**Hand-over note: substation inspection robot**

I visited a contractor that patrols outdoor high-voltage substations for grid owners. It wants a wheeled robot that drives the yard alone, reads dials and takes temperatures. It needs 400 a year for five years. One technician with a van and hand tools looks after each district, so drive electronics, lidar and battery must come out without stripping the camera end.

**Ground and size**
- Coarse gravel, trench covers with 30 mm steps, ramps of 25°; 70 mm clear underneath.
- Drives straight through 750 mm gates; at most 1.1 m long, and 1.2 m high wherever the cameras point.
- Turns round inside a 1.2 m circle without ploughing the gravel.
- At most 90 kg; 1 m/s.

**Seeing**
- Carries the customer's zoom camera (50 × 48 × 90 mm), thermal imager (46 × 48 × 70 mm) and 16-line lidar (103 mm across, 72 mm high, 1/4-20 thread underneath).
- With the cameras level, they look from at least 0.8 m up.
- They aim all round without turning back, and from 80° down to 80° up. A quarter turn takes 4 s at most, and the aim holds while parked.

**Duty**
- 6 h per charge at 200 W average, on 48 V.
- It charges itself at the customer's docks: two sprung pads, 80 mm apart, standing 110 mm high when free, 6 A.
- -20 to 50 °C, rain and dust, IP55.

**People**
- Fitters walk the same paths. It needs a stop button, and it must stop when its nose touches someone at creeping speed. Both functions to performance level d.

**Money and our shop**
- Build cost below €15,000, with tooling spread over the five years.
- We are a sheet-metal and machining shop. Our tumbler for breaking edges takes pieces up to 300 mm long, and we cannot hob gear wheels.

---

**What the yard asks of the machine**

I budget 70 kg. The sum of the pieces may reach 80 kg, so I work the loads at the 90 kg limit.

- Ramp: 90 × 9.81 × sin 25° = 373 N. If the lower pair of wheels does all the work, each needs 373 × 0.15 / 2 = 28 N m.
- Pothole: three times a quarter of the weight, 3 × 221 = 663 N on one wheel.
- Energy: 200 W × 6 h = 1,200 Wh.

**Decisions**

1. **Steer all four wheels.** Skid steering is cheaper, but it drags the tyres sideways and ploughs gravel. Steering only the front pair to 50° sweeps a circle of about 2.3 m. With a 450 mm wheelbase and kingpins 400 mm apart, turning on the spot needs atan(225/200) = 48°. I allow 50°, and a hardened pin stops the joint at 54°.

2. **Put a gearmotor in each wheel.** Motors in the frame would need shaft joints that bend 48° and follow the springs. A bought 300 W unit gives 32 N m rated and has its own wheel bearings and brake. Its gearbox sits inside the rim, and its motor and brake reach back under the steering joint. The tyre therefore runs 80 mm outside the kingpin.

3. **Let the steering gearmotor's bearing be the kingpin.**
   - Peak wheel torque pushes 50/0.15 = 333 N at the ground, which asks 333 × 0.08 = 27 N m of the steering. The strain wave joint gives 24 N m rated and 54 N m peak.
   - The pothole tilts its bearing with 663 × 0.08 = 53 N m, and the peak push with 333 × 0.225 = 75 N m. Together, at right angles, that is 92 of the 124 N m it carries.
   - The wheel's lead runs down the hollow shaft, so steering flexes no outside lead.

4. **Spring each wheel on two parallel arms.** A rigid frame would lift a wheel on the trench covers. The arms are 96 mm long and swing ±12°, which gives ±20 mm. One wheel on a 30 mm step moves each wheel about 7.5 mm against the frame. Equal arms keep the kingpin upright. The spring's 12.5 N/mm × 15 mm of preload, times 62/96 for the lever, carries 121 N per wheel, or 49 kg of sprung mass. A threaded collar trims that.

5. **Build the frame from plates, not welded tube.** Welding would pull the arm pivots out of line, and they would need boring afterwards. Two pairs of 10 mm bulkheads, dowelled to milled webs, form a box at each axle under a 6 mm deck. The battery hangs low between them in a folded tub. The deck is also the heat sink for computer and converters.

6. **Breathe through filters.** A sealed bay would hold its heat. About 20 m³/h of filtered air (estimated) carries off 70 W with a rise of 70/6.7 = 10 K. At 50 °C outside, the computer sees about 60 °C and is rated for 70 °C. The sun on the dark shell isn't in that sum, and must be worked out before release.

7. **Raise the cameras on a fixed mast.** A telescopic one adds seals and a drive, and the brief needs only one height. A welded 80 × 60 × 4 mm aluminium box section puts the tilt axis at 900 mm. The cameras hang in two pods on a hollow cross shaft, one each side of the head, so they nearly balance.

8. **Turn the head with worms.** Strain wave joints would cost more and need brakes. A single-start worm on a 48-tooth wheel has a lead angle of 4.8° and holds at rest without power.
   - 30°/s at the head is 5 × 48 = 240 rpm at a small stepper.
   - An 8 kg head 10 mm out of balance on the ramp needs 0.33 N m of the 4 N m rated.
   - Backlash of 0.03 mm at 24 mm radius is 0.07°.
   - We turn the worms and buy the bronze wheels.
   - A slip ring in the hollow pan post lets the head turn endlessly.

9. **Keep the lidar low at the front.** On the head it would turn with the cameras, and so high up it would see less of what lies close to the nose. The price is a blind sector behind the mast. Two ultrasonic sensors watch it, and the robot reverses only at creeping speed.

10. **Mould the shell.** Vacuum-formed skins need trimming and glued bosses on every robot. Over 2,000 robots, a mould at, say, €20,000 adds €10 each, and the ten for PC-ABS add €100. PC-ABS panels have moulded screw bosses, and nose, tail and sides come off singly.

11. **Stop in two stages.** Lidar and nose sensors slow the robot to 0.1 m/s within 1 m of an obstacle. The hollow contact edge then switches after 3 mm and gives 15 mm more. I estimate the stop at 9 mm. The edge is 644 mm wide and covers both tyres while they stand straight; one of 248 mm, as wide as the bumper's legs allow, would leave 198 mm bare on each side. A push of 150 N on the bumper's end, 198 mm beyond its leg, bends the 16 mm tube about 2 mm. At full lock a tyre reaches 382 mm from the robot's middle, 60 mm beyond the edge. Within 1 m of an obstacle the robot therefore steers by 5° at most while it creeps forward, which leaves 9 mm bare, and turns further only on the spot. Edge and button each have two channels into a safety relay, which removes the torque of all four servo drives and sets the wheel and steering brakes.

**How the pieces are made**

- Bulkheads and deck: 6061 plate, laser-cut, with holes and threads in jigs.
- Arms, feet and carrier plates: milled 6061. Steering housings: sawn from an extruded angle, then bored.
- Tub, bay walls, bridge: 5052 sheet, laser-cut and bent; the doors stay flat. Deck (600 mm) and tub (356 mm) exceed the tumbler, so their edges are broken on the mill. Bay walls (600 mm), bridge (635 mm) and tray (316 mm) exceed it too; theirs are broken by hand with a deburring blade, since the technician reaches in past them. So are the cut ends and holes of the bumper's steel tube (596 mm), before it is welded, and the ends of the side rails (302 mm).
- Wheels: A356, gravity die cast, 1,600 a year. A bolted rim ring lets the tyre go on without levers.
- Head and pods: extruded 6063 boxes with screw ports, closed by milled plates on foam gaskets.
- Bought: gearmotors, dampers, tyres, battery (48 V, 30 Ah), drives, sensors, slip ring.

**Order of assembly**

1. Dowel both axle boxes and screw them under the deck. Fit the deck's units, the electronics tray and the bay walls with their drives.
2. Build each corner aside, from steering joint to damper, and hang it in the frame.
3. Raise the battery in its tub. Fit bumper, tail block, bridge and mast.
4. Fit top cover and front pedestal cover, then the finished head. Plug it in at the mast's back and close the pedestal.
5. Fit lidar, bay ends, nose and tail. Plug in through the side openings, then fit doors, side panels and wheels.

Motor leads leave through glands and arch to the inboard side of each steering joint.

**Getting at it in the yard**

Behind the side panels, a door opening of 180 × 106 mm passes a 104 × 70 mm servo drive. The lidar lifts out with its riser after four screws. The battery comes out downward, so the robot must first stand on 50 mm planks or blocks. With its screws out, nothing else would hold the tub and its 13 kg battery off the technician's hands. Each van therefore carries two lashing straps, 25 mm wide and 2.5 m long, with cam buckles. Before the screws come out, both are closed round the side rails and under the tub, through the 5 mm gap between rail and tub. Paid out by turns, they let the 14.4 kg down, and later draw them up again. On the planks the bulkheads stand 120 + 50 = 170 mm up, and the tub, 152 mm high with its screw heads, slides out forward under them.

**Check against the brief**

| Target | Verdict |
|---|---|
| 750 mm gate | Met: 644 mm over the ring screws, wheels straight |
| Length 1.1 m | Met: 980 mm as drawn; 2 × 522 = 1,044 mm if the tail's edge stands as far from the robot's middle as the front one |
| Height 1.2 m | Met: 1,042 mm, lamp hood at its highest |
| 1.2 m turning circle | To be tested: the contact edge, 522 mm from the middle and with corners rounded to 64 mm, sweeps 2 × (√(258² + 458²) + 64) = 1,179 mm, which leaves 10 mm all round |
| Gravel not ploughed | To be tested |
| 70 mm clear | Met: 107 mm under the charging pins, 77 mm with rear springs fully in and front fully out |
| 90 kg | To be weighed: 70 budgeted, perhaps 80 |
| 25° ramp | Torque met on firm ground: 28 of 32 N m; grip and loose gravel to be tested. Tipping to be worked out: the centre of mass must lie below 225 / tan 25° = 482 mm, and lower still as the springs give |
| 30 mm steps | Torque met: 221 N × 90 mm = 20 of 32 N m; grip to be tested |
| 1 m/s | Met: 75 rpm gives 1.18 m/s |
| Customer's cameras and lidar | Met in size: the pods are 88 × 82 mm inside, and the lidar's riser is 106 mm across with a 1/4-20 screw. The cameras' screw holes must be asked of the customer |
| View from 0.8 m | Met: 0.90 m |
| Aim | Met: endless, ±90°, quarter turn in 3.5 s with ramps at 60°/s², for which 8 kg within 0.2 m need 0.34 of 4 N m |
| Aim holds parked | To be tested: a polished, greased worm may creep under vibration |
| 6 h | Met by calculation while the battery is new: 1,440 Wh / 200 W = 7.2 h; 6 h need 83% of that, so its maker must state the aged capacity; to be tested at -20 °C |
| Dock | To be tested: pins 80 mm apart press the pads down only 3 mm, so contact depends on the springs' ride height. With 6 to 7 kg less on them, evenly spread, the pins lift off: the collars must be set on the weighed robot, and the pads' travel learned from the customer |
| -20 to 50 °C, IP55 | To be tested |
| Stop button | Met: on the rear deck |
| Stop on touch | Nose to be tested: the edge spans 2 × (290 + 8 + 24) = 644 mm, and the stop takes 9 of 15 mm by estimate; a tyre steered by 5° stands out 9 mm beside it. Missed at the tail, which has no edge |
| Performance level d | Missed for the stop on touch, as long as unrated sensors do the slowing before it. Relay is rated for it; the whole chain is to be validated |
| One technician | Met for drives and lidar; to be tested for the battery, which needs the van's planks or blocks and its two straps |
| €15,000 | Not costed: parts, hours and tooling are to be priced before release; worm drives, folded sheet, sawn profiles and moulded panels serve it |

The contact edge cannot stop the robot from full speed; that rests on the sensors. They aren't safety-rated, so an outdoor laser scanner of performance level d must do the slowing, with a safety controller that watches the wheels' speed and cuts their torque if they stay fast; the price of both, still to be found, weighs on the €15,000. The tail needs an edge too, outside the beams of its ultrasonic sensors. Where it can stand has still to be worked out, since it must also clear the customer's dock and leave the key switch and start button in reach. The model that follows still lacks the scanner, its safety controller and the tail's edge, and each of them holds up its release.

design.py (build123d, millimetres) builds the pieces and their assembly, and ends with product, the parts list, where each made piece names the folder of its shop programs. Its other words: bodies: what moves as one, the first standing still; joins: how the copies of a body hold; joints: a tree, each at 0 in the pose drawn; stops: copies that meet at the end of a range; loops: pins that close a linkage; couples: gears, screws, belts and cables; rolls: how it runs on the floor; springs: their two ends; cables: drawn only; order: each copy with the way it comes from, and how far; show: about six seconds of the product at work; along: threaded on before the wire is fixed; yearly: how many are made in a year; spec: the ratings, loads, sizes and flows of such a product; drives: what moves each axis; tools: tool points with their payload. Part 1 of 5:

FILE: design.py
"""Substation inspection robot: four sprung, steered and driven wheels under a faceted shell, with a lidar and a pan-tilt head.
The nose points to -y, and the robot's left side to +x."""
import functools
import math
from itertools import pairwise

from build123d import *


# Wheels
WHEELBASE, TRACK = 450, 560
TYRE_D, TYRE_W, TREAD_BLOCKS, TREAD_DEPTH, CARCASS = 300, 80, 60, 3, 7
RIM_D, RIM_BORE, RIM_W, RIM_LIP_D, RIM_LIP = 216, 206, 70, 230, 4  # 8.5 inch rim
SPOKES, SPOKE_T, HUB_PAD = 6, 11, 7
RING_T, RING_BORE, RING_PCD, RING_TOOTH_R = 5, 211, 198, 88  # the ring holds the tyre's bead at 2.5 bar
HUB_PCD, HUB_FLANGE_D, HUB_FLANGE_T, HUB_PILOT_D, HUB_PILOT, HUB_EYE_D = 44, 58, 10, 24, 3, 10
VALVE_D, VALVE_IN = 8, 31
AXLE_Z = TYRE_D / 2

# Hub and steering; x is measured from the robot's middle
KINGPIN_X, STEER_RANGE, STEER_STOP, STOP_PIN_D, STOP_PIN_L, STOP_PIN_R = 200, 50, 54, 8, 36, 49
SHAFT_D, SEAL_D, NUT_W, NUT_D = 25, 30, 7, 38  # lock nut KM5
BALL_PRESS, PIN_PRESS, SLIDE = 0.02, 0.02, 0.04  # how much tighter a seat in aluminium is than its bearing or pin; the play of a pilot
JOURNAL_PRESS, BOND = 0.01, 0.02  # the oversize of a journal under a turning inner ring, m5; the room for retaining compound round a bearing
PLATE_X, PLATE_T, PLATE_D, HUB_FACE_X = 265, 12, 84, 311
# The wheel's gearmotor is 131 long: brake and encoder, the motor, and in the wheel's hollow the gearbox with the wheel's bearings
DRIVE_CAN_D, DRIVE_CAN_L, DRIVE_D, DRIVE_L, DRIVE_NOSE_D, DRIVE_PCD = 60, 43, 80, 42, 60, 70
FOOT_T, FOOT_W, FOOT_SCREWS, FOOT_DOWELS = 16, 64, (-25.5, -8.5, 8.5, 25.5), (-17, 17)
FOOT_Z = AXLE_Z + DRIVE_D / 2 + 1
FOOT_RISE = FOOT_Z + FOOT_T / 2 - AXLE_Z
# The steering gearmotor is a strain wave joint of size 17; its own bearing is the kingpin
STEER_D, STEER_L, STEER_CAN_D, STEER_FLANGE_D, STEER_FLANGE_T, STEER_PCD, STEER_SCREWS, STEER_OUT_D, STEER_OUT_PCD = 64, 85, 60, 84, 7, 74, 8, 54, 40
# The wheel's lead comes down the joint's hollow shaft, so that no lead outside moves with the steering; both leads enter the joint's can from inboard
OUTLET_Z, OUTLET_R, OUTLET_D, STEER_BORE = (271, 283), 36, 11, 10
PIGTAIL_R, PIGTAIL_TURN, DRIVE_SOCKET_D, DRIVE_SOCKET_H = 19, -30, 14, 10  # under the foot it turns out between two screws, and down into the wheel's gearmotor
HOUSING_Z, HOUSING_TOP, HOUSING_T, HOUSING_D, HOUSING_R, HOUSING_EAR = 126, 236, 18, 88, 3, 12

# Suspension
PIVOT_X, ARM_L, ARM_Z, ARM_SWING = 56, 96, (135, 205), 12
ARM_T, ARM_RAIL, ARM_GAP, ARM_BAR, ARM_SPAN = 18, 16, 40, 24, 100
BUSH_D, BUSH_L, BUSH_FLANGE, PIVOT_PLAY = 10, {"Inner": 10, "Outer": 15}, 1, 0.2
PIVOT_D, PIVOT_THREAD, PIVOT_SUNK, PIVOT_L = 8, 11, 7, {"Inner pivot screw": 20, "Outer pivot screw": 25, "Damper pin": 60}  # ISO 7379; each shoulder ends in a reamed seat
LUG_X = KINGPIN_X - PIVOT_X - ARM_L
LUG_W, ARM_W = (span - 2 * (BUSH_FLANGE + PIVOT_PLAY) for span in (ARM_GAP, ARM_SPAN))
DAMPER_X, DAMPER_TOP, DAMPER_EYE, DAMPER_EYE_W, DAMPER_D, DAMPER_ROD, DAMPER_STROKE = 118, 252, 15, 12, 20, 8, 13
DAMPER_L = DAMPER_TOP - ARM_Z[0]
SPRING_D, SPRING_WIRE, SPRING_COILS, SPRING_FITTED, SPRING_FREE, SPRING_SEAT = 34, 3.8, 6, 76, 91, 21
CLEVIS_W, CLEVIS_H, CLEVIS_BASE = 24, 27, 6

# Frame and electronics bay
SHEET, BEND_R = 3, 3
EDGE_BREAK = 0.5  # on the edges of deck and tub, which a hand meets
FRAME_W, FRAME_Z, DECK_Z, DECK_T, DECK_W, DECK_L, BULKHEAD_T = 194, 120, 270, 6, 262, 600, 10
BULKHEAD_Y = [end * WHEELBASE / 2 + side * (ARM_SPAN + BULKHEAD_T) / 2 for end in (-1, 1) for side in (-1, 1)]
END_Y, TUB_L = WHEELBASE / 2 + ARM_SPAN / 2 + BULKHEAD_T, WHEELBASE - ARM_SPAN
DECK_R, FOOT_BACK = 8, 1.5  # the deck's corners, and how far the bay walls' feet lie behind its edge
TUB_GAP = 4  # between its walls and the deck that overhangs them
DECK_SCREW_X, TUB_SCREW_Z, FLOOR_SCREW_X = (-80, 80), (170, 240), (-35, 35)
WEB_X, WEB_Z, WEB_H, WEB_T, WEB_WINDOW, WEB_PITCH = 30, 171, 86, 10, (66, 56), 66  # two webs box each pair of bulkheads
WEB_SCREWS = [(a * WEB_X, WEB_Z + b * WEB_PITCH / 2) for a in (-1, 1) for b in (-1, 1)]
BATTERY, BATTERY_PLUG_Y, BATTERY_SCREWS = (186, 300, 126), 120, [(x, y) for x in (-70, 70) for y in (-120, 120)]
RAIL_D, RAIL_L, RAIL_OUT, RAIL_R, RAIL_THREAD = 12, 290, 25, 12, 9  # the rails hang from the deck and guard the tub; the tyres' lock leaves no room for a hand behind them
RAIL_IN, RAIL_SLANT = 12, 18  # between its legs each rail is set in toward the tub, clear of the tyres at full lock and bump
# The robot is not lifted by hand. For its battery it drives onto 50 mm planks, or a jack in an end bulkhead's notch raises that axle onto blocks; a hoist's slings pass through the wheels
JACK_NOTCH = (48, 3)
BAY_X, BAY_TOP, BAY_LIP, BAY_SCREW_X, BRIDGE_SCREW_X = 108, 438, 82, 123, 94
BAY_Z = DECK_Z + DECK_T
CLEVIS_SCREW_Y = [end * WHEELBASE / 2 + side * (ARM_GAP + ARM_RAIL) / 2 for end in (-1, 1) for side in (-1, 1)]
BAY_SCREW_Y, BRIDGE_SCREW_Y, MAST_SCREW_Y = (-70, 70), (-240, 240), (-40, 40)
END_SCREW_Y, END_SCREW_Z, END_FLANGE, END_GAP = 280, (325, 410), 32, 3
END_SEAL_T, END_SEAL_SQUEEZE, END_SEAL_LAND = 6, 2, 8
DOOR, DOOR_Z, DOOR_LAP, DOOR_FOAM, DOOR_SPACER_D, DOOR_SPACER_T = (212, 138), 352, 16, 3, 8, 2  # a service door in each bay wall
DOOR_SCREWS = [(a * (DOOR[0] - DOOR_LAP) / 2, b * (DOOR[1] - DOOR_LAP) / 2) for a in (-1, 0, 1) for b in (-1, 0, 1) if a or b]
GLAND_Y, GLAND_Z, GLAND_D = 126, 299, 20
VENT_FAN, VENT_FAN_T, VENT_PITCH, VENT_D, VENT_Z, FILTER, FILTER_T = 80, 25, 71.5, 76, 352, 84, 14  # filtered air is blown in at the bay's rear end, and leaves at its front
BRIDGE_W, BRIDGE_Y, BRIDGE_SKIRT = 300, (-300, 335), 38
BRIDGE_Z = BAY_TOP + SHEET
BRACKET_Y, BRACKET_Z = 385, (303, 434)
BRACKET_WINDOWS = [(60, 26, 408), (170, 42, 352)]  # width, height, z
# Two legs of each shell bracket aim the drop sensors at the ground in the tyres' tracks, 370 beyond the axle
DROP_Z, DROP_SPLAY, DROP_LEAN, DROP_LEG_W, DROP_LEG, DROP_SENSOR, DROP_PITCH = 298, 45, 30, 24, (32, 42), (20, 36, 12), 25
SERVO, SERVO_Y, SERVO_Z, SERVO_PITCH = (104, 70, 26), 175, 375, 80  # each drive is screwed on from outside, and passes the door
TRAY_T, TRAY_W, TRAY_Y, TRAY_POST, TRAY_LIP = 2, 152, (-131, 185), 65, 13
TRAY_POSTS = [(x, y) for x in (-62, 62) for y in (-124, 173)]
TRAY_Z = BAY_Z + TRAY_POST + TRAY_T
BOARD_T, BOARD_POST, BOARD_EDGE = 1.6, 8, 4.5
POWER_BOARD, POWER_Y, CONTROL_BOARD, CONTROL_Y, HEAD_BOARD, HEAD_BOARD_Y = (120, 84), -76, (110, 76), 72, (86, 58), 66
FAN, FAN_T, FAN_PITCH, FAN_X = 60, 15, 50, -36  # it blows through the tray onto the computer's fins
# Where the boards' plugs stand, from each board's middle
POWER_PLUGS = {"battery": (0, -31), "contactor": (-32, -31), "front left": (50, -12), "rear left": (50, 12), "front right": (-50, -12), "rear right": (-50, 12),
               "24 V": (-36, 33), "12 V": (-12, 33), "key": (12, 33), "charge": (38, 33), "chopper": (19, -19)}
CONTROL_PLUGS = {"supply": (38, 31), "left drives": (48, 12), "right drives": (-48, 12), "computer": (48, -10), "safety": (-48, -12), "head": (35, -30), "head supply": (43, -21), "front drop": (12, -30),
                 "head lamps": (-10, -30), "battery": (-23, -30), "fan": (-36, -30), "front range": (-21, -14), "rear drop": (14, 30), "rear range": (0, 30), "tail lamps": (-13, 30), "start": (-30, 30), "filter fan": (-41, 30)}
HEAD_PLUGS = {"supply": (0, 23), "pan motor": (26, 23), "tilt motor": (-26, 23), "pan encoder": (-27, -15), "tilt encoder": (-10, -15), "camera": (8, -15), "thermal": (27, -15), "wiper": (0, -24.5)}
BATTERY_HOLE, TAIL_HOLE, GROMMET_D = (0, -145), (0, 236), 20
# Boxed units with two mounting ears: x, y, length along x, width, height. What runs warm stands on the deck, which is its heat sink; what is plugged or changed stands on the tray, behind the doors.
# The units beyond the tray come out by the bay's ends, which slide out from under the bridge on their foam seals
DECK_UNITS = {"Contactor": (-42, -205, 50, 44, 50), "Brake chopper": (36, -205, 56, 44, 45), "Safety relay": (0, -272, 125, 24, 60),
              "Converter 24 V": (0, 202, 120, 40, 32), "Converter 12 V": (0, 270, 100, 40, 28), "Computer": (-14, -53, 112, 130, 52), "Ethernet switch": (12, 63, 60, 96, 46)}
TRAY_UNITS = {"Fuse holder": (32, 16, 50, 22, 26), "Wireless bridge": (0, 150, 90, 60, 26)}
EAR, EAR_T = 12, 2
SOCKET, SOCKET_DEPTH, NETWORK_Z = (12, 9), 4, 35  # the sockets of computer and switch look at the left door, over its sill

# Bumper and tail block
BUMPER_D, BUMPER_WALL, BUMPER_X, BUMPER_Y, BUMPER_Z, BUMPER_R = 16, 1.5, 92, -490, 226, 32
EDGE_X, BUMPER_TIP = 290, 40  # the bumper's half width, and how far its ends reach back; with its edge it covers both tyres while they stand straight
EDGE_PROUD, EDGE_H, EDGE_WALL = 24, 14, 2  # the hollow contact edge switches after 3 and gives 15 more; from creeping, the robot stops in 9
BUMPER_END, BUMPER_SCREWS, GUSSET_Z, GUSSET_L = -END_Y - 20, [(side * x, z) for side in (-1, 1) for x, z in ((78, 224), (88, 254))], (216, 268), 82
BLOCK_W, BLOCK_FACE_W, BLOCK_L, BLOCK_Z, BLOCK_WALL, BLOCK_RIBS = FRAME_W, 130, 76, (146, 222), 3, 9
BLOCK_FIELD = (100, 60)  # the sunk field round the switches
BLOCK_SCREWS, BLOCK_CABLE_Z = [(x, z) for x in (-83, 83) for z in (160, 208)], 185
BLOCK_GASKET_W, DRAIN_D, DRAIN_Y = 6, 2.5, 5
SWITCH_X, SWITCH_D, CONTACT_X, CONTACT_Y, CONTACT_L = 28, 22, 40, 42, 40
CONTACT_PAD, CONTACT_STUD, CONTACT_NUT, TERMINAL_T, TERMINAL_L = 5, 17, 4.7, 0.8, 17

# Shell: each station has a point on the lower edge, on the belt crease and on the deck edge, from the nose along the left side to the tail
WALL, SEAM, BELT_Z, DRAFT = 3, 0.6, 410, 1
CORNER_R, ROOT_R, SEAT_R = WALL / 2, 1, 0.6  # inside corners of the mouldings: between walls, at the roots of bosses and pockets, round the screws' seats
SHUT_OFF = 4  # degrees by which a window's edge leans where cavity and core meet along it
HULL = [((52, -438, 240), (60, -476, BELT_Z), (48, -406, 457)),
        ((108, -422, 243), (122, -460, BELT_Z), (97, -392, 455)),
        ((132, -338, 272), (203, -352, BELT_Z), (170, -318, 446)),
        ((168, -255, 324), (198, -240, BELT_Z), (169, -230, 452)),
        ((168, -135, 308), (194, -112, BELT_Z), (172, -110, 479)),
        ((165, 72, 288), (194, 68, BELT_Z), (172, 58, 479)),
        ((178, 135, 322), (206, 145, BELT_Z), (182, 125, 479)),
        ((165, 305, 312), (208, 344, BELT_Z), (188, 313, 479)),
        ((125, 385, 254), (150, 424, BELT_Z), (128, 360, 487)),
        ((55, 418, 251), (62, 458, BELT_Z), (52, 386, 495))]
COVER_Z, COVER_LIP = 509, 6
COVER_CROWN = [(34, -345, 474), (66, -335, 475), (110, -295, 479), (112, -228, 488), (114, -112, COVER_Z), (122, 58, COVER_Z), (146, 128, COVER_Z), (162, 302, COVER_Z), (114, 343, COVER_Z), (48, 364, COVER_Z)]
COVER_SCREWS = [(side * x, y) for x, y in ((128, -280), (92, 320)) for side in (-1, 1)]
NOSE_SCREWS = [(side * x, z) for x, z in ((42, 388), (97, 316)) for side in (-1, 1)]
TAIL_SCREWS = [(side * x, z) for x, z in ((97, 424), (25, 316)) for side in (-1, 1)]
SIDE_SCREW_Y, SIDE_SCREW_Z = (-232, -90, 179, 305), 424
STEADY_Y, STEADY_Z, STEADY_D, STEADY_WALL = (-160, 242), 345, 24, 1.2  # a post on each side panel bears on the bay's wall
BAND = [(83, 304), (103, 315), (99, BELT_Z), (90, 475), (65, 475), (74, BELT_Z)]  # the sunk band behind the middle seam, as (y, z)
TAIL_VENT = (143, 335, 308)
WELL_D, WELL_FLOOR, LENS_SUNK, LENS_PROUD, LED_D = 8.5, 3, 1, 0.8, 6
HEAD_LAMP = [(89, 416), (159, 416), (165, 439), (143, 427), (86, 423)]
TAIL_LAMP = [(48, 475), (106, 467), (122, 467), (166, 475), (124, 482), (50, 489)]
HEAD_LEDS, HEAD_LED_Y, TAIL_LEDS, TAIL_LED_Y = [(-147, 422), (147, 422)], -374, [(-105, 477), (-35, 482), (35, 482), (105, 477)], 358
FOG_POCKET, FOG_Y = [(86, 284), (106, 290), (116, 364), (82, 364)], -412
SONAR, SONAR_X, SONAR_Z = (26, 13, 40), 98.5, 354.5
SONAR_SCREWS = [(x, SONAR[1] / 2, 14) for x in (-8, 8)]
# Two more ultrasonic sensors hang under a shelf between tail block and tail, and watch what the pedestal hides from the lidar
SHELF_T, SHELF_Z, SHELF_L, SHELF_H, SHELF_TIP, SHELF_WINDOW, SHELF_WINDOW_Y = 2, 236, 65, 27, 96, (70, 26), 24
SHELF_SCREWS, REAR_SONAR_AT, REAR_SONAR_SPLAY = BUMPER_SCREWS[1::2], (26, 41), 20
NOSE_SLOT, NOSE_SLOT_Z = (60, 8), 386
BROW, BROW_Z, EYELID, EYELID_AT = (136, 3), 443, (56, 1.5), (108, 430)
HATCH = [(50, 380), (108, 381), (132, 392), (146, 409), (112, 416), (50, 420)]
BARS, BAR_Y, BAR_Z, BAR_PITCH, BAR_W, BAR_H, BAR_SLANT, BAR_T = 6, -60, 449, 17, 9, 29, 9, 1.5
STOP_Y, ANTENNA_X, ANTENNA_Y, ANTENNA_L, ANTENNA_LEAN = 294, 145, 292, 215, 15
STOP_POSTS = [(x, STOP_Y + 12) for x in (-20, 20)]  # they take a blow on the stop button
LIDAR_Y, LIDAR_Z, LIDAR_D, LIDAR_H, LIDAR_THREAD = -237, 493, 103, 72, 6.35  # 1/4-20 UNC
LIDAR_DOWELS = 88.9  # 3.5 inch, as in the lidar's base
RISER_D, RISER_TOP_D, RISER_BORE, RISER_MOUTH, LIDAR_CABLE_Y = 124, 106, 94, 104, 30
RISER_PCD, RISER_SEAT, RISER_NOTCH = 114, 34, 11  # its screws go in from above, so that it lifts out of the top cover with the lidar

# Pedestal; its side outline is (y, z)
PAN_Y = 60
PEDESTAL_W, PEDESTAL_TOP_W, PEDESTAL_EDGE = 112, 97, 6
PEDESTAL_LEDGE = 6  # a ledge runs round the window in its foot
PEDESTAL_FRONT = [(PAN_Y, 509.5), (-105, 512), (-68, 728), (-56, 740), (15, 766), (PAN_Y, 767)]
PEDESTAL_BACK = [(PAN_Y, 509.5), (74, 510), (84, 700), (130, 724), (130, 760), (124, 766), (PAN_Y, 767)]
RECESS_W, RECESS_Z, RECESS_FLOOR = 46, (560, 682), (-62, 66)
RECESS_FRAME, RECESS_FRAME_Z = (84, 168), 612  # the sunk field round the back's recess
FRONT_FRAME_W, FRONT_FRAME_Z, FRONT_FRAME_ARCH = 54, (548, 693), 8  # and the arched one round the front's
PEDESTAL_SCREWS = [(x, z) for x in (-33.5, 33.5) for z in (543, 684)]
MAST, MAST_WALL, MAST_FOOT, MAST_FOOT_T, MAST_TOP, MAST_TOP_Y, MAST_TOP_T = (80, 60), 4, (212, 104), 8, 728, (-34, 100), 12
MAST_Z, MAST_WINDOW_Z, MAST_WINDOW_D = BRIDGE_Z + MAST_FOOT_T, 560, 22
JUNCTION, JUNCTION_Z = (40, 40, 22), 630  # the head's leads are plugged in here, on the mast's back
OPENING, OPENING_Y = (86, 144), -10
RADIO, RADIO_X, RADIO_Z, RADIO_LUG_Y, RADIO_LUG_Z, RADIO_LEAD = (120, 150, 36), 58, 633, (-20, 20), 716, (42, 525)

# Head
HEAD_W, HEAD_L, HEAD_Z, HEAD_TOP, HEAD_WALL, HEAD_PLATE, HEAD_R, GASKET = 110, 200, 785, 965, 3, 8, 6, 1
HEAD_TUBE = HEAD_TOP - HEAD_Z - 2 * (HEAD_PLATE + GASKET)
PORT_IN, PORT_BOSS = 6.5, 5
FOAM, FOAM_STOP_D = 1.5, 6.8  # the foam's free thickness; bosses round the screws stop its squeeze at a third
TILT_Z, TILT = 900, 14
POST_FLANGE_D, POST_FLANGE_T, POST_DOWEL_Y, HOLLOW_D = 76, 8, 31, 14
POST_SCREWS = [(side * x, y) for x, y in ((30, -10), (16, 26)) for side in (-1, 1)]  # a driver passes the junction to each
THIN_D, THIN_W, THIN_SHOULDER_D, THIN_CLIP_T, THIN_GROOVE_D, THIN_SEAL_W = 37, 7, 28.6, 1.5, 39, 4  # bearing 6805, DIN 472
WAVE_BORE, WAVE_D, WAVE_T, WAVE_H, WAVE_PRESS = 31, 36.6, 0.45, 2, 0.2  # the left tilt bearing floats on a wave washer
TILT_SEAL_D, TILT_SEAL_SEAT, POD_HUB_NOSE = 35, 42, 6  # the seal runs on the hub, outside its keyway
SLEEVE_D, SLEEVE_FLANGE_D, SLEEVE_PCD, NECK_H, TILT_FLANGE_T = 45, 64, 55, 15, 3
SLEEVE_R = SLEEVE_D / 2 - 0.03
BEARING_IN, PAN_STACK, PAN_SHOULDER_D = 9, 24, 34  # from the wall's inner face to the bearing's; over both pan bearings; the sleeve's bore between them
MODULE, TEETH, WORM_D, WORM_L, WORM_H, GEAR_W, GEAR_HUB_D, GEAR_L, BACKLASH = 1, 48, 12, 20, 25, 8, 38, 22, 0.03
HELIX = math.degrees(math.atan(MODULE / WORM_D))
GEAR_R = MODULE * TEETH / 2 / math.cos(math.radians(HELIX))
WORM_X, LEAD, GEAR_RELIEF = GEAR_R + WORM_D / 2, math.pi * MODULE, 3
THROAT = (GEAR_W / 2) ** 2 / WORM_D  # the wheel's teeth wrap so far round the worm, and bear across their width
WORM_SEAT_D, WORM_JOURNAL, WORM_BEARING_W, WORM_COLLAR_D = 22, 10, 6, 14  # bearing 6900
CHEEK_Y, CHEEK_T, WORM_BASE, WORM_SCREWS = 25, 9, 6, [(40, -14), (40, 14)]
MESH_SCREW_L = 12  # its tip bears on the sleeve, and sets the worm's backlash before the bracket is clamped
STEPPER, STEPPER_L, STEPPER_PITCH, STEPPER_THREAD = 42, 48, 31, 4.5  # NEMA 17
READER_SCREWS = [(-39, -7), (-39, 7)]
SHAFT_WINDOW, SHAFT_WINDOW_X = (32, 11), 10
SHAFT_FLAT, SHAFT_FLAT_L, SHAFT_WINDOW_R = 11, 44, 3  # the window's mouth lies in a flat, and is rounded for the leads that bend there
KEY_W, KEY_H, KEY_L, KEY_SUNK, KEY_TO = 8, 7, 16, 4, 15.8  # DIN 6885
POD_W, POD_H, POD_L, POD_X, POD_WALL, POD_SIDE, POD_PLATE, POD_SPIGOT = 98, 88, 246, 115, 3, 7, 7, 4
POD_TUBE = POD_L - 2 * (POD_PLATE + GASKET)
POD_HUB_D, POD_HUB_T, POD_HUB_SPIGOT_D, POD_HUB_L, POD_HUB_PCD = 56, 7, 36, 20, 46
POD_HUB_X = POD_X - POD_W / 2 - POD_HUB_T
DIMPLE_D, DIMPLE, HUB_SCREW_L = 4.5, 3, 16  # each hub's set screw stands in a pocket of the shaft
CAMERA_WINDOW, THERMAL_WINDOW, WINDOW_T, BEZEL_D, BEZEL = 54, 50, 3, 58, 1
SLED_T, SLED_W, SLED_L, SLED_DROP, SLED_SCREWS, CAMERA_SCREWS = 2, 44, 110, 24, [(-13, -35), (13, -35)], (45, 80)
WIPER_AT, WIPER_L, WIPER_BLADE_L, WIPER_SWING = (-27, 31), 72, 62, 80
WIPER_LEAF, WIPER_LIP, WIPER_PRESS = (6, 0.5), 0.5, 0.1  # the leaf is bent 2 further than it sits, and presses the lip on with 1.5 N
HOOD_W, HOOD_TOP_W, HOOD_L, HOOD_H, HOOD_SCREWS, HOOD_CABLE = 38, 24, 72, 27, (42, 58), 25
SPEAKER_D, SPEAKER_AT, GRILLE_PITCH, GRILLE_RINGS = 40, (8, 4), 4, 4
HEATER, HEATER_T, HEATER_PITCH, HEATER_POST, HEATER_RIB = 40, 10, 32, 15, 8  # it stands off the back plate, draws from behind, and blows at the camera
INTERCOM, INTERCOM_Y = (40, 50, 14), 70

PITCH = {3: 0.5, 4: 0.7, 5: 0.8, 6: 1, 8: 1.25}
CLEAR = {3: 3.4, 4: 4.5, 5: 5.5, 6: 6.6, 8: 9}
CLINCH = {3: (4.2, 6.3, 1.5), 4: (5.4, 7.9, 2), 5: (6.4, 8.7, 2), 6: (8.7, 11, 4)}  # hole, body, height
BASE, TOP = (Align.CENTER, Align.CENTER, Align.MIN), (Align.CENTER, Align.CENTER, Align.MAX)
X, Y, Z = Vector(1, 0, 0), Vector(0, 1, 0), Vector(0, 0, 1)
SIDES = (1, -1)


# Features that many pieces have
def circle_of(d, count, z=0, start=0):
    return [(d / 2 * math.cos(a), d / 2 * math.sin(a), z) for a in (math.radians(start + 360 * k / count) for k in range(count))]


def corners_of(size, inset, z=0):
    return [(a * (size[0] / 2 - inset), b * (size[1] / 2 - inset), z) for a in SIDES for b in SIDES]


def square(pitch, z=0):
    return corners_of((pitch, pitch), 0, z)


def drill(points, way, d, depth):
    with Locations(*[Plane(point, z_dir=way) for point in points]):
        Cylinder(d / 2, depth, align=BASE, mode=Mode.SUBTRACT)


def tap(points, way, d, depth):
    """A blind thread, drilled three pitches deeper."""
    drill(points, way, d, depth)
    drill(points, way, d - PITCH[d], depth + 3 * PITCH[d])


def countersink(points, way, d, mouth):
    with Locations(*[Plane(point, z_dir=way) for point in points]):
        Cone(mouth / 2, d / 2, (mouth - d) / 2, align=BASE, mode=Mode.SUBTRACT)


def outline(points, plane=Plane.XY, radius=0):
    with BuildSketch(plane) as sketch:
        add(Face(Wire.make_polygon(points)))
        if radius:
            fillet(sketch.vertices(), radius)
    return sketch.sketch


def turned(profile):
    """The half section of a round piece, from (radius, z) points."""
    return outline(profile, Plane.XZ)


def folded(points, thickness, plane):
    """The section of a bent sheet, from the corners of its middle line."""
    with BuildSketch(plane) as sketch:
        with BuildLine():
            FilletPolyline(*points, radius=BEND_R + thickness / 2)
        trace(line_width=thickness)
    return sketch.sketch


def mirrored(points):
    return [(-a, *rest) for a, *rest in reversed(points)]


def inside_corners(shape, near=None):
    """The edges at which two faces fold toward each other; with near, those that lie on that body."""
    normals = {}
    for face in shape.faces():
        for edge in face.edges():
            normals.setdefault(edge, []).append(face.normal_at(edge @ 0.5))
    folds = [edge for edge, sides in normals.items() if sides[-1].cross(sides[0]).dot(edge % 0.5) > 0.1]
    return [edge for edge in folds if near is None or near.distance_to(edge @ 0.5) < 0.01]


def ears(unit, z):
    x, y, length, _, _ = unit
    return [(x + side * (length + EAR) / 2, y, z) for side in SIDES]


# Faceted skins: facets are tuples of points, anticlockwise from outside; a layer gives each point its place at some depth
def between(rows, closed=False):
    return [(a[k - 1], a[k], b[k], b[k - 1]) for a, b in pairwise(rows) for k in range(not closed, len(a))]


def rim_of(facets):
    edges = [(facet[k - 1], point) for facet in facets for k, point in enumerate(facet)]
    return [(a, b) for a, b in edges if (b, a) not in edges]


def layer(facets, depth):
    normals = {}
    for facet in facets:
        for k, point in enumerate(facet):
            here = Vector(point)
            normals.setdefault(point, []).append((here - Vector(facet[k - 1])).cross(Vector(facet[(k + 1) % len(facet)]) - here).normalized())
    places = {}
    for point, around in normals.items():
        mean = sum(around, Vector()) / len(around)
        places[point] = Vector(point) - mean * (depth / (mean.Z if Z in around else mean.length**2))
    return places


def facet_face(points):
    a, b, c, *rest = points
    if all(abs((b - a).cross(c - a).normalized().dot(d - a)) < 1e-7 for d in rest):
        return Face(Wire.make_polygon(points))
    return Face.make_surface_from_curves(Edge.make_line(a, b), Edge.make_line(rest[0], c))


def skin(facets, outer, inner, creases=()):
    """The solid between two layers. The inner one is rounded along creases: runs of points that close, or go from rim to rim."""
    rim, folds = rim_of(facets), [edge for crease in creases for edge in pairwise(crease)]
    ways = lambda point: [a if b == point else b for a, b in folds if point in (a, b)]
    step = lambda point, way: (inner[way] - inner[point]).normalized() * CORNER_R
    starts, ends = {}, {}
    for facet in facets:
        for before, point, after in zip(facet, facet[1:] + facet[:1], facet[2:] + facet[:2]):
            toes = [step(point, way) for way, fold in ((before, after), (after, before)) if fold in ways(point)]
            ends[before, point] = starts[point, after] = sum(toes, inner[point])
    faces = [facet_face([outer[point] for point in facet]) for facet in facets]
    faces += [facet_face([starts[edge] for edge in pairwise(facet + facet[:1])]) for facet in facets]
    faces += [facet_face([outer[a], outer[b], ends[a, b], starts[a, b]]) for a, b in rim]
    crossings = [point for point in inner if len(ways(point)) == 4]
    for a, b in folds:
        arcs = []
        for point, way, start, end in ((a, b, starts[a, b], ends[b, a]), (b, a, ends[a, b], starts[b, a])):
            if point in dict(rim):
                middle = (start + end) / 2
                arcs.append(Edge.make_bezier(start, middle + (inner[point] - middle).project_to_line(outer[point] - middle), end))
                faces.append(Face(Wire([arcs[-1], Edge.make_line(end, outer[point]), Edge.make_line(outer[point], start)])))
            else:
                arcs.append(Edge.make_bezier(start, inner[point] + step(point, way) if point in crossings else inner[point], end))
        faces.append(Face.make_surface_from_curves(*arcs))
    for point in crossings:
        a, b, c, d = (step(point, way) for way in ways(point))
        faces.append(Face.make_bezier_surface([[inner[point] + u + v for v in (c, Vector(), d)] for u in (a, Vector(), b)]))
    return Solid(Shell(faces))


def round_floor(body, pull, radius):
    """A pocket's body, rounded at the edge of its floor."""
    return body.fillet(radius, body.faces().sort_by(Axis((0, 0, 0), pull))[0].edges())


def with_lumps(wall, lumps):
    """A moulded wall with the bosses and pockets that stand on its inside, each rounded at its root."""
    with BuildPart() as blank:
        add(wall)
        for lump in lumps:
            add(lump)
            fillet(inside_corners(blank.part, lump), ROOT_R)
    return blank.part


class Panel:
    """A moulded skin that is drawn along pull, with lumps on its inside and hollows from its outside. Between the two points of land its rim is level, for the gate."""

    def __init__(self, facets, pull, whole=None, seams=(), land=(), creases=()):
        self.facets, self.pull, self.whole, self.seams, self.land, self.creases = facets, pull, whole or facets, seams, land, creases
        self.lumps, self.hollows = [], []

    def layer(self, depth):
        places = layer(self.whole, depth)
        places |= {point: places[point] + (places[inward] - places[point]).normalized() * (gap + depth / 8) for point, inward, gap in self.seams}
        return places | {point: Vector(places[point].X, places[point].Y, point[2]) for point in self.land}

    def slab(self, start, end):
        return skin(self.facets, self.layer(start), self.layer(end))

    @functools.cached_property
    def blank(self):
        """The panel before its hollows."""
        return with_lumps(skin(self.facets, self.layer(0), self.layer(WALL), self.creases), self.lumps)

    @functools.cached_property
    def behind(self):
        middle = self.layer(WALL / 2)
        return skin(self.facets, middle, {point: place - self.pull * 150 for point, place in middle.items()})

    def well(self, foot, hole=CLEAR[4], bore=WELL_D, corner=SEAT_R):
        """A boss that stands on foot, cored from outside down to the screw's seat."""
        plane, flare = Plane(foot, z_dir=self.pull), 100 * math.tan(math.radians(DRAFT))
        self.lumps.append(Solid.make_cone(bore / 2 + 2, bore / 2 + 2 + flare, 100, plane) & self.behind)
        pin = Solid.make_cone(bore / 2, bore / 2 + flare, 100, plane.offset(WELL_FLOOR))
        self.hollows.append((round_floor(pin, self.pull, corner) if corner else pin) + Solid.make_cone(hole / 2, hole / 2 + 0.1, WELL_FLOOR + 1, plane.offset(-0.5)))

    def steady(self, foot):
        """A thin tube that stands on foot, cored from inside."""
        plane, r, flare = Plane(foot, z_dir=self.pull), STEADY_D / 2, 100 * math.tan(math.radians(0.55 * DRAFT))
        self.lumps.append((Solid.make_cone(r, r + flare, 100, plane) - Solid.make_cone(r - STEADY_WALL, r - STEADY_WALL - flare, 100, plane)) & self.behind)

    def inlay(self, sketch, start, end):
        """The layer from start to end within a sketch that lies behind the panel; it narrows inward."""
        outer, *inner = [Solid.make_loft([wire, grown(Face(wire), way * 2).moved(Pos(self.pull * 190)).outer_wire()], ruled=True)
                         for way, wires in ((1, [sketch.face().outer_wire()]), (-1, sketch.face().inner_wires())) for wire in wires]
        return self.slab(start, end) & (outer - inner if inner else outer)


def make_panel(panel):
    blank = panel.blank
    with BuildPart() as part:
        add(blank)
        add(panel.hollows, mode=Mode.SUBTRACT)
    return part.part


# Shell
def hull_panel(stations, first, last, pull):
    rows = list(zip(*stations))
    land = next(pair for pair in pairwise(rows[2 if pull.X else 0][first + (last - first == 2 and pull.X > 0):last + 1]) if pair[0][2] == pair[1][2])
    gaps = [(k, k + way, SEAM * (1 if 0 < k < len(stations) - 1 else 3)) for k, way in ((first, 1), (last, -1))]
    creases = [rows[1][first:last + 1], *((stations[first + 1], stations[last - 1]) if pull.Y else ())]
    return Panel(between([row[first:last + 1] for row in rows]), pull, between(rows), [(row[k], row[inward], gap) for row in rows for k, inward, gap in gaps], land, creases)


RIGHT_HULL = [tuple(mirrored(station))[::-1] for station in reversed(HULL)]
FRONT_HALF, REAR_HALF = RIGHT_HULL[4:] + HULL[:6], HULL[5:] + RIGHT_HULL[:5]
NOSE_PLANE, TAIL_PLANE = Plane.XZ.offset(320), Plane.XZ.offset(-320)


def head_lamp_outline(side):
    return outline(HEAD_LAMP if side > 0 else mirrored(HEAD_LAMP), NOSE_PLANE)


def tail_lamp_outline():
    return outline(TAIL_LAMP + mirrored(TAIL_LAMP), TAIL_PLANE)


def bare_nose():
    return hull_panel(FRONT_HALF, 3, 8, -Y)


def bare_tail():
    return hull_panel(REAR_HALF, 2, 7, Y)


def grown(sketch, by):
    return Face(sketch.wire().offset_2d(by, kind=Kind.INTERSECTION))


def nose_panel():
    nose = bare_nose()
    for side in SIDES:
        pocket = outline(FOG_POCKET if side > 0 else mirrored(FOG_POCKET), Plane.XZ.offset(-FOG_Y), 4).face()
        flared = [Solid.make_loft([grown(pocket, by + 0.1).moved(Pos(Y * by)).outer_wire(), grown(pocket, by + 4).moved(Pos(-Y * 70)).outer_wire()]) for by in (WALL, 0)]
        nose.lumps.append(round_floor(flared[0], -Y, CORNER_R + WALL) & nose.behind)
        lead = Solid.make_cone(4.2, 4, WALL + 2, Plane((side * SONAR_X, FOG_Y - 1, SONAR_Z), z_dir=Y))
        nose.hollows += [round_floor(flared[1], -Y, CORNER_R) + lead, nose.inlay(grown(head_lamp_outline(side), 0.3), -2, LENS_SUNK)]
    for x, z in NOSE_SCREWS:
        nose.well((x, -BRACKET_Y, z))
    nose.lumps[-2:] = [lump & Pos(0, FOG_Y + WALL / 2, 0) * Box(400, 60, 900, align=(Align.CENTER, Align.MIN, Align.CENTER)) for lump in nose.lumps[-2:]]
    for x, z in HEAD_LEDS:
        nose.well((x, HEAD_LED_Y, z), LED_D, LED_D + 0.6, 0)
    nose.hollows += [nose.inlay(NOSE_PLANE * Pos(0, z) * SlotOverall(*size), -2, LENS_SUNK) for size, z in ((BROW, BROW_Z), (NOSE_SLOT, NOSE_SLOT_Z))]
    nose.hollows += [nose.inlay(NOSE_PLANE * Pos(*place) * SlotOverall(*EYELID), -2, LENS_SUNK) for place in (EYELID_AT, *mirrored([EYELID_AT]))]
    return nose


def tail_panel():
    tail = bare_tail()
    for x, z in TAIL_SCREWS:
        tail.well((x, BRACKET_Y, z))
    for x, z in TAIL_LEDS:
        tail.well((x, TAIL_LED_Y, z), LED_D, LED_D + 0.6, 0)
    for foot in (TAIL_VENT, *mirrored([TAIL_VENT])):
        tail.well(foot)
    flap = outline(HATCH + mirrored(HATCH))
    with BuildSketch(TAIL_PLANE) as hatch:  # the hatch is a groove in the panel
        add(flap)
        add(grown(flap, -0.5), mode=Mode.SUBTRACT)
    tail.hollows += [tail.inlay(grown(tail_lamp_outline(), 0.3), -2, LENS_SUNK), tail.inlay(hatch.sketch, -2, LENS_SUNK)]
    return tail


def side_panel(rear):
    """The left one."""
    panel = hull_panel(REAR_HALF, 0, 2, X) if rear else hull_panel(FRONT_HALF, 8, 11, X)
    for y in SIDE_SCREW_Y[2:] if rear else SIDE_SCREW_Y[:2]:
        panel.well((BRIDGE_W / 2, y, SIDE_SCREW_Z))
    panel.steady((BAY_X + SHEET, STEADY_Y[rear], STEADY_Z))
    if rear:
        panel.hollows.append(panel.inlay(outline(BAND, Plane.YZ.offset(BAY_X)), -2, LENS_SUNK))
    return panel


def cover_panel():
    edge = [(x, y, z + 1.5) for _, _, (x, y, z) in HULL]
    lip = [(x * (1 - 3 / 190), y * (1 - 3 / 400), z + COVER_LIP) for x, y, z in edge]
    crown = [(a, b, *mirrored([a, b])) for a, b in pairwise(COVER_CROWN)]
    rows = [row + mirrored(row) for row in (edge, lip, COVER_CROWN)]
    hip = list(max(zip(edge, lip, COVER_CROWN)))
    cover = Panel(between(rows, closed=True) + crown, Z, creases=[row + row[:1] for row in rows[1:]] + [hip + mirrored(hip)])
    for x, y in COVER_SCREWS:
        cover.well((x, y, BRIDGE_Z))
    under = Plane.XY.offset(BRIDGE_Z)
    cover.hollows += [Solid.make_cone(RISER_D / 2 - 0.8, RISER_D / 2 + 3.6, 80, under.shift_origin((0, LIDAR_Y, BRIDGE_Z))),
                      extrude(Pos(0, OPENING_Y, COVER_Z - WALL - 1) * RectangleRounded(*OPENING, 3), WALL + 2, taper=-DRAFT, mode=Mode.PRIVATE)]
    for x, y, d in ((0, STOP_Y, 22.3), (-ANTENNA_X, ANTENNA_Y, 6.5), (ANTENNA_X, ANTENNA_Y, 6.5)):
        cover.hollows.append(Solid.make_cylinder(d / 2, WALL + 2, Plane((x, y, COVER_Z - WALL - 1))))
    return cover


def make_nose():
    return make_panel(nose_panel())


def make_tail():
    return make_panel(tail_panel())


def make_side_panel(side, rear):
    left = make_panel(side_panel(rear))
    with BuildPart() as panel:
        add(left)
        if side < 0:
            mirror(about=Plane.YZ, mode=Mode.REPLACE)
    return panel.part


def make_top_cover():
    return make_panel(cover_panel())


def make_head_lamp_lens(side):
    with BuildPart() as lens:
        add(bare_nose().inlay(head_lamp_outline(side), -LENS_PROUD, LENS_SUNK - 0.05))
    return lens.part


def make_tail_lamp_lens():
    with BuildPart() as lens:
        add(bare_tail().inlay(tail_lamp_outline(), -LENS_PROUD, LENS_SUNK - 0.05))
    return lens.part


def make_side_bar():
    with BuildPart() as bar:
        extrude(outline([(a * BAR_W / 2 - b * BAR_SLANT / 2, b * BAR_H / 2) for a, b in ((-1, -1), (1, -1), (1, 1), (-1, 1))], radius=1), BAR_T)
    return bar.part


def pedestal_body(profile, wall=0):
    """One half of the pedestal's cover, or with wall the room in it: it narrows upward, and away from the seam."""
    way = 1 if profile[1][0] > PAN_Y else -1
    (_, foot), (_, top) = profile[0], profile[-1]
    past = [(y - way * 10 * bool(wall) * (y == PAN_Y), z) for y, z in profile]
    side = outline(past, Plane.YZ).face()
    lean, draft = (PEDESTAL_W - PEDESTAL_TOP_W) / 2 / (top - foot), math.tan(math.radians(DRAFT))
    with BuildPart() as body:
        extrude(Face(side.outer_wire().offset_2d(-wall, kind=Kind.INTERSECTION)) if wall else side, PEDESTAL_W, both=True)
        (y0, z0), (y1, z1) = profile[1:3]
        face = Vector(0, z1 - z0, y0 - y1).normalized() * way
        for s in SIDES:
            flank = Vector(s, way * draft, lean).normalized()
            split(bisect_by=Plane((s * PEDESTAL_W / 2, PAN_Y, foot), z_dir=flank).offset(-wall), keep=Keep.BOTTOM)
            if way < 0:
                corner = Vector(s * (PEDESTAL_W / 2 - (PAN_Y - y0) * draft - PEDESTAL_EDGE), y0, z0)
                split(bisect_by=Plane(corner, z_dir=flank + face).offset(-wall), keep=Keep.BOTTOM)
        if way > 0 and not wall:
            fillet(inside_corners(body.part), CORNER_R)
    return body.part


def front_frame(y):
    half, (sill, top) = FRONT_FRAME_W / 2, FRONT_FRAME_Z
    with BuildSketch(Plane.XZ.offset(-y)) as shape:
        with BuildLine():
            Polyline((-half, top), (-half, sill), (half, sill), (half, top))
            ThreePointArc((half, top), (0, top + FRONT_FRAME_ARCH), (-half, top))
        make_face()
        fillet(shape.vertices(), 5)
    return shape.sketch


def pedestal_features(way):
    """Lumps and hollows of the front (-1) or the back (1): the recess in its sunk field, and four screw wells."""
    inside = pedestal_body(PEDESTAL_BACK if way > 0 else PEDESTAL_FRONT, WALL / 2)
    floor = Plane((0, RECESS_FLOOR[way > 0], sum(RECESS_Z) / 2), X, Y * way)
    recess = [extrude(floor.offset(-by) * RectangleRounded(RECESS_W - 4 + 2 * by, RECESS_Z[1] - RECESS_Z[0] + 2 * by, 6 + by), 50, taper=-3, mode=Mode.PRIVATE) for by in (WALL, 0)]
    recess = [round_floor(body.solid(), Y * way, CORNER_R + by) for body, by in zip(recess, (WALL, 0))]
    panel = Panel([], Y * way)
    panel.behind = inside + Pos(0, PAN_Y, 615) * Box(90, 80, 180) if way > 0 else inside
    panel.behind &= inside + Pos(0, PAN_Y, 615) * Box(90, 80, 180, align=(Align.CENTER, Align.MAX, Align.CENTER))
    for x, z in PEDESTAL_SCREWS:
        panel.well((x, way * MAST[1] / 2, z), bore=7.5, corner=0.2)
    (y0, z0), (y1, z1) = (PEDESTAL_BACK if way > 0 else PEDESTAL_FRONT)[1:3]
    shape = Plane((0, y0 - 2 * LENS_SUNK, RECESS_FRAME_Z), X, Y) * RectangleRounded(*RECESS_FRAME, 10) if way > 0 else front_frame(y1 + 2 * LENS_SUNK)
    field = extrude(shape, y1 - y0 + 3, taper=-DRAFT, mode=Mode.PRIVATE)
    panel.hollows.append(field.split(Plane((0, y0 - way * LENS_SUNK, z0), z_dir=Vector(0, z1 - z0, y0 - y1) * way)))
    return panel.lumps + [recess[0] & inside], panel.hollows + [recess[1]]


def pedestal_windows(way):
    """The window in its foot, which narrows away from the seam, and the neck's hole."""
    (_, foot), (toe, _), *_, (_, top) = PEDESTAL_BACK if way > 0 else PEDESTAL_FRONT
    half = [(PEDESTAL_W / 2 - PEDESTAL_LEDGE - run * math.tan(math.radians(SHUT_OFF)), PAN_Y + way * run) for run in (-10, abs(toe - PAN_Y) - PEDESTAL_LEDGE)]
    return [Solid.extrude(outline(half + mirrored(half), Plane.XY.offset(foot + 10), 3).face(), -Z * 30), Solid.make_cylinder(SEAL_D / 2 + 2, 12, Plane((0, PAN_Y, top - 8)))]


def pedestal_blank(way):
    """One half before its hollows."""
    profile = PEDESTAL_BACK if way > 0 else PEDESTAL_FRONT
    outer, room, windows = pedestal_body(profile), pedestal_body(profile, WALL), pedestal_windows(way)
    with BuildPart() as shell:
        add(outer)
        add([room.fillet(CORNER_R, room.edges()), *windows], mode=Mode.SUBTRACT)
    return with_lumps(shell.part, pedestal_features(way)[0])


def make_pedestal_half(way):
    blank, (_, hollows) = pedestal_blank(way), pedestal_features(way)
    with BuildPart() as half:
        add(blank)
        add(hollows, mode=Mode.SUBTRACT)
        if way < 0:
            drill([(MAST[0] / 2, y, RADIO_LUG_Z) for y in RADIO_LUG_Y] + [(MAST[0] / 2, *RADIO_LEAD)], X, 10, 20)
    return half.part


# Wheel; its origin lies on the face that seats on the hub, and z points outward
WHEEL_FACE = TRACK / 2 + RIM_W / 2 - HUB_FACE_X
WHEEL_BACK = WHEEL_FACE - RIM_W - RIM_LIP


def wheel_section(stock=0):
    """With stock: as it is cast, before the tyre's bed, the face and the hub's seat are turned."""
    bore, lip, under, pocket = RIM_BORE / 2, RIM_LIP_D / 2, WHEEL_FACE - SPOKE_T, HUB_FLANGE_D / 2 + 2
    crown = [(RIM_D / 2 + stock, WHEEL_FACE + stock)] if stock else [(RIM_D / 2 - 1, WHEEL_FACE), (RIM_D / 2, WHEEL_FACE - 1)]
    heel = [(lip + 1.2 * stock, WHEEL_BACK - stock)] if stock else [(lip, WHEEL_BACK + 0.5), (lip - 0.5, WHEEL_BACK)]
    bed = [*crown, (RIM_D / 2 + 2.5 * stock, WHEEL_BACK + RIM_LIP + stock), (lip + stock, WHEEL_BACK + RIM_LIP + stock), *heel]
    seat = [(pocket + 0.5 - stock, under), (pocket - stock, -stock), (0, -stock)] if stock else [(pocket, under), (pocket, 0), (HUB_PILOT_D / 2 + 0.4, 0), (HUB_PILOT_D / 2, 0.4), (HUB_PILOT_D / 2, HUB_PILOT + 0.5), (0, HUB_PILOT + 0.5)]
    return turned([(0, HUB_PAD + stock), (pocket + 1, HUB_PAD + stock), (pocket + 1 + HUB_PAD - WHEEL_FACE, WHEEL_FACE + stock), *bed, (bore + stock / 30, WHEEL_BACK - stock), (bore - 2, under - 4), (bore - 6, under), *seat])


def wheel_windows():
    """Six large windows and six small ones leave a star of forked spokes; they widen inward, for draft."""
    large = [(46, 0), (55, -17), (84, -36), (96, -19), (98, 0), (96, 19), (84, 36), (55, 17)]
    small = [(41, -10), (74, 0), (41, 10)]
    under = Plane.XY.offset(WHEEL_FACE + 3)
    windows = [Solid.extrude_taper(outline(points, under, radius).face(), -Z * (SPOKE_T + 8), -2) for points, radius in ((large, 5), (small, 2.5))]
    return [Rot(0, 0, 360 / SPOKES * (k + half)) * window for k in range(SPOKES) for half, window in zip((0.5, 0), windows)]


def make_wheel():
    section, windows = wheel_section(), wheel_windows()
    with BuildPart() as wheel:
        revolve(section, Axis.Z)
        add(windows, mode=Mode.SUBTRACT)
        drill(circle_of(HUB_PCD, SPOKES, HUB_PAD), -Z, CLEAR[6], HUB_PAD)
        drill([(0, 0, HUB_PAD)], -Z, HUB_EYE_D, HUB_PAD)
        tap(circle_of(RING_PCD, SPOKES, WHEEL_FACE), -Z, 4, 8.5)
        drill([(0, RIM_D / 2, WHEEL_FACE - VALVE_IN)], -Y, VALVE_D, 10)
    return wheel.part


def make_rim_ring():
    with BuildPart() as ring:
        with BuildSketch():
            Circle(RIM_LIP_D / 2)
            Circle(RING_BORE / 2, mode=Mode.SUBTRACT)
            with PolarLocations(0, SPOKES):
                Polygon((RING_TOOTH_R, -2), (RING_BORE / 2 + 1, -13), (RING_BORE / 2 + 1, 13), (RING_TOOTH_R, 2), align=None)
            with PolarLocations(RING_PCD / 2, SPOKES):
                Circle(CLEAR[4] / 2, mode=Mode.SUBTRACT)
        extrude(amount=RING_T)
    return ring.part


def tyre_section(wall, lift=0):
    """The tyre's outline, drawn in by wall, and lifted off the rim."""
    bead, flange, crown, half = RIM_D / 2 + lift, RIM_LIP_D / 2 + 0.5, TYRE_D / 2 - wall, TYRE_W / 2 - wall
    heel, shoulder = RIM_W / 2 - wall, (crown - 3, half - 13)
    with BuildSketch(Plane.XZ) as section:
        with BuildLine():
            Polyline((bead, 0), (bead, heel), (flange, heel))
            ThreePointArc((flange, heel), (crown - 22 + wall / 2, half), (crown - 11, half - 4))
            ThreePointArc((crown - 11, half - 4), (crown - 6.2, half - 8), shoulder)
            mirror(about=Plane.XZ)
            ThreePointArc(shoulder, (crown, 0), (shoulder[0], -shoulder[1]))
        make_face()
    return section.sketch


def make_tyre():
    outer, inner, floor = tyre_section(0), tyre_section(CARCASS), TYRE_D / 2 - TREAD_DEPTH
    ribs = [turned([(floor - abs(z) / 15, z - 1.5), (TYRE_D, z - 1.5), (TYRE_D, z + 1.5), (floor - abs(z) / 15, z + 1.5)]) for z in (-17, 0, 17)]
    with BuildPart() as tyre:
        revolve(outer, Axis.Z)
        for hollow in (inner, *ribs):
            revolve(hollow, Axis.Z, mode=Mode.SUBTRACT)
        blocks = [Pos(TYRE_D / 2, 0, s * 8.5) * Rot(s * 28, 0, 0) * Solid.make_box(6, 2.6, 19, Plane((-2.6, -1.3, -9.5))) for s in SIDES]
        blocks += [Pos(TYRE_D / 2 - 3, 0, s * 28) * Rot(0, -s * 24, 0) * Rot(-s * 15, 0, 0) * Solid.make_box(10, 3.4, 24, Plane((-4, -1.7, -12))) for s in SIDES]
        add([Rot(0, 0, 360 * k / TREAD_BLOCKS) * block for k in range(TREAD_BLOCKS) for block in blocks], mode=Mode.SUBTRACT)
    return tyre.part

def make_inner_tube():
    outer, inner = tyre_section(CARCASS + 0.05), tyre_section(CARCASS + 1, 1)
    with BuildPart() as tube:
        revolve(outer, Axis.Z)
        revolve(inner, Axis.Z, mode=Mode.SUBTRACT)
    return tube.part


# Hub and steering
def make_carrier_plate():
    """The gearmotor seats on z = 0; +x points up to the foot."""
    with BuildPart() as plate:
        with BuildSketch() as shape:
            Circle(PLATE_D / 2)
            Rectangle(FOOT_RISE + FOOT_T / 2, FOOT_W, align=(Align.MIN, Align.CENTER))
            fillet(shape.vertices().filter_by_position(Axis.X, 1, FOOT_RISE), 12)
            fillet(shape.vertices().group_by(Axis.X)[-1], 3)
        extrude(amount=PLATE_T)
        drill([(0, 0, 0)], Z, DRIVE_NOSE_D, PLATE_T)
        countersink([(0, 0, 0)], Z, DRIVE_NOSE_D, DRIVE_NOSE_D + 1)
        drill(circle_of(DRIVE_PCD, 6, start=30), Z, CLEAR[5], PLATE_T)
        drill([(FOOT_RISE, y, 0) for y in FOOT_SCREWS], Z, CLEAR[6], PLATE_T)
        drill([(FOOT_RISE, FOOT_DOWELS[0], 0)], Z, 5, PLATE_T)
        with BuildSketch(), Locations((FOOT_RISE, FOOT_DOWELS[1])):  # the second dowel only clocks the plate
            SlotOverall(6, 5.04, rotation=90)
        extrude(amount=PLATE_T, mode=Mode.SUBTRACT)
    return plate.part


def make_carrier_foot():
    """It hangs under the steering gearmotor, on the z axis, and reaches over the wheel's gearmotor to the carrier plate."""
    reach = PLATE_X - KINGPIN_X
    with BuildPart() as foot:
        with BuildSketch():
            Circle(FOOT_W / 2)
            Rectangle(reach, FOOT_W, align=(Align.MIN, Align.CENTER))
        extrude(amount=FOOT_T)
        drill([(0, 0, 0)], Z, HUB_PILOT_D, FOOT_T)
        countersink([(0, 0, FOOT_T)], -Z, HUB_PILOT_D, HUB_PILOT_D + 1)
        drill(circle_of(STEER_OUT_PCD, 6, start=30), Z, CLEAR[5], FOOT_T)
        drill([(STOP_PIN_R, 0, 0)], Z, STOP_PIN_D - PIN_PRESS, FOOT_T)
        tap([(reach, y, FOOT_T / 2) for y in FOOT_SCREWS], -X, 6, 15)
        drill([(reach, y, FOOT_T / 2) for y in FOOT_DOWELS], -X, 5 - PIN_PRESS, 10)
    return foot.part


def housing_section():
    """The angle that the housing is cut from, seen along the robot; its top lies on z = 0."""
    back, front, drop, reach = -LUG_X - ARM_T / 2, ARM_T / 2 - LUG_X, HOUSING_Z - HOUSING_TOP, HOUSING_D / 2 + 1
    with BuildSketch(Plane.XZ) as section:
        Polygon((back, drop), (front, drop), (front, -HOUSING_T), (reach, -HOUSING_T), (reach, 0), (back, 0), align=None)
        fillet(section.vertices().sort_by_distance((front, -HOUSING_T))[0], HOUSING_R)
        fillet(section.vertices().group_by(Axis.Y)[0], HOUSING_R)
    return section.sketch


def make_steering_housing():
    """A ring round the steering gearmotor, with a leg for both arms; the stop pin meets its two ears."""
    section, r, pivots_z = housing_section(), HOUSING_D / 2, [z - HOUSING_TOP for z in ARM_Z]
    with BuildPart() as housing:
        extrude(section, LUG_W / 2, both=True)
        split(bisect_by=Plane.YZ, keep=Keep.BOTTOM)
        with BuildSketch() as ring:
            Circle(r)
            Rectangle(LUG_X + ARM_T / 2, LUG_W, align=(Align.MAX, Align.CENTER))
            for side in SIDES:
                with Locations(Rot(0, 0, side * STEER_STOP) * Pos(0, side * (STOP_PIN_D + HOUSING_EAR) / 2)):
                    Rectangle(STOP_PIN_R + 2, HOUSING_EAR, align=(Align.MIN, Align.CENTER))
            fillet([v for v in ring.vertices() if abs(math.hypot(v.X, v.Y) - r) < 0.01 and abs(v.Y) > 1], 4.5)
        extrude(amount=-HOUSING_T)
        drill([(0, 0, 0)], -Z, STEER_D, HOUSING_T)
        countersink([(0, 0, 0)], -Z, STEER_D, STEER_D + 1)
        tap(circle_of(STEER_PCD, STEER_SCREWS), -Z, 4, 11)
        drill([(-LUG_X, -LUG_W / 2, z) for z in pivots_z], Y, 6, LUG_W)
        for side in SIDES:
            drill([(-LUG_X, side * LUG_W / 2, z) for z in pivots_z], -Y * side, PIVOT_D, PIVOT_SUNK)
    return housing.part
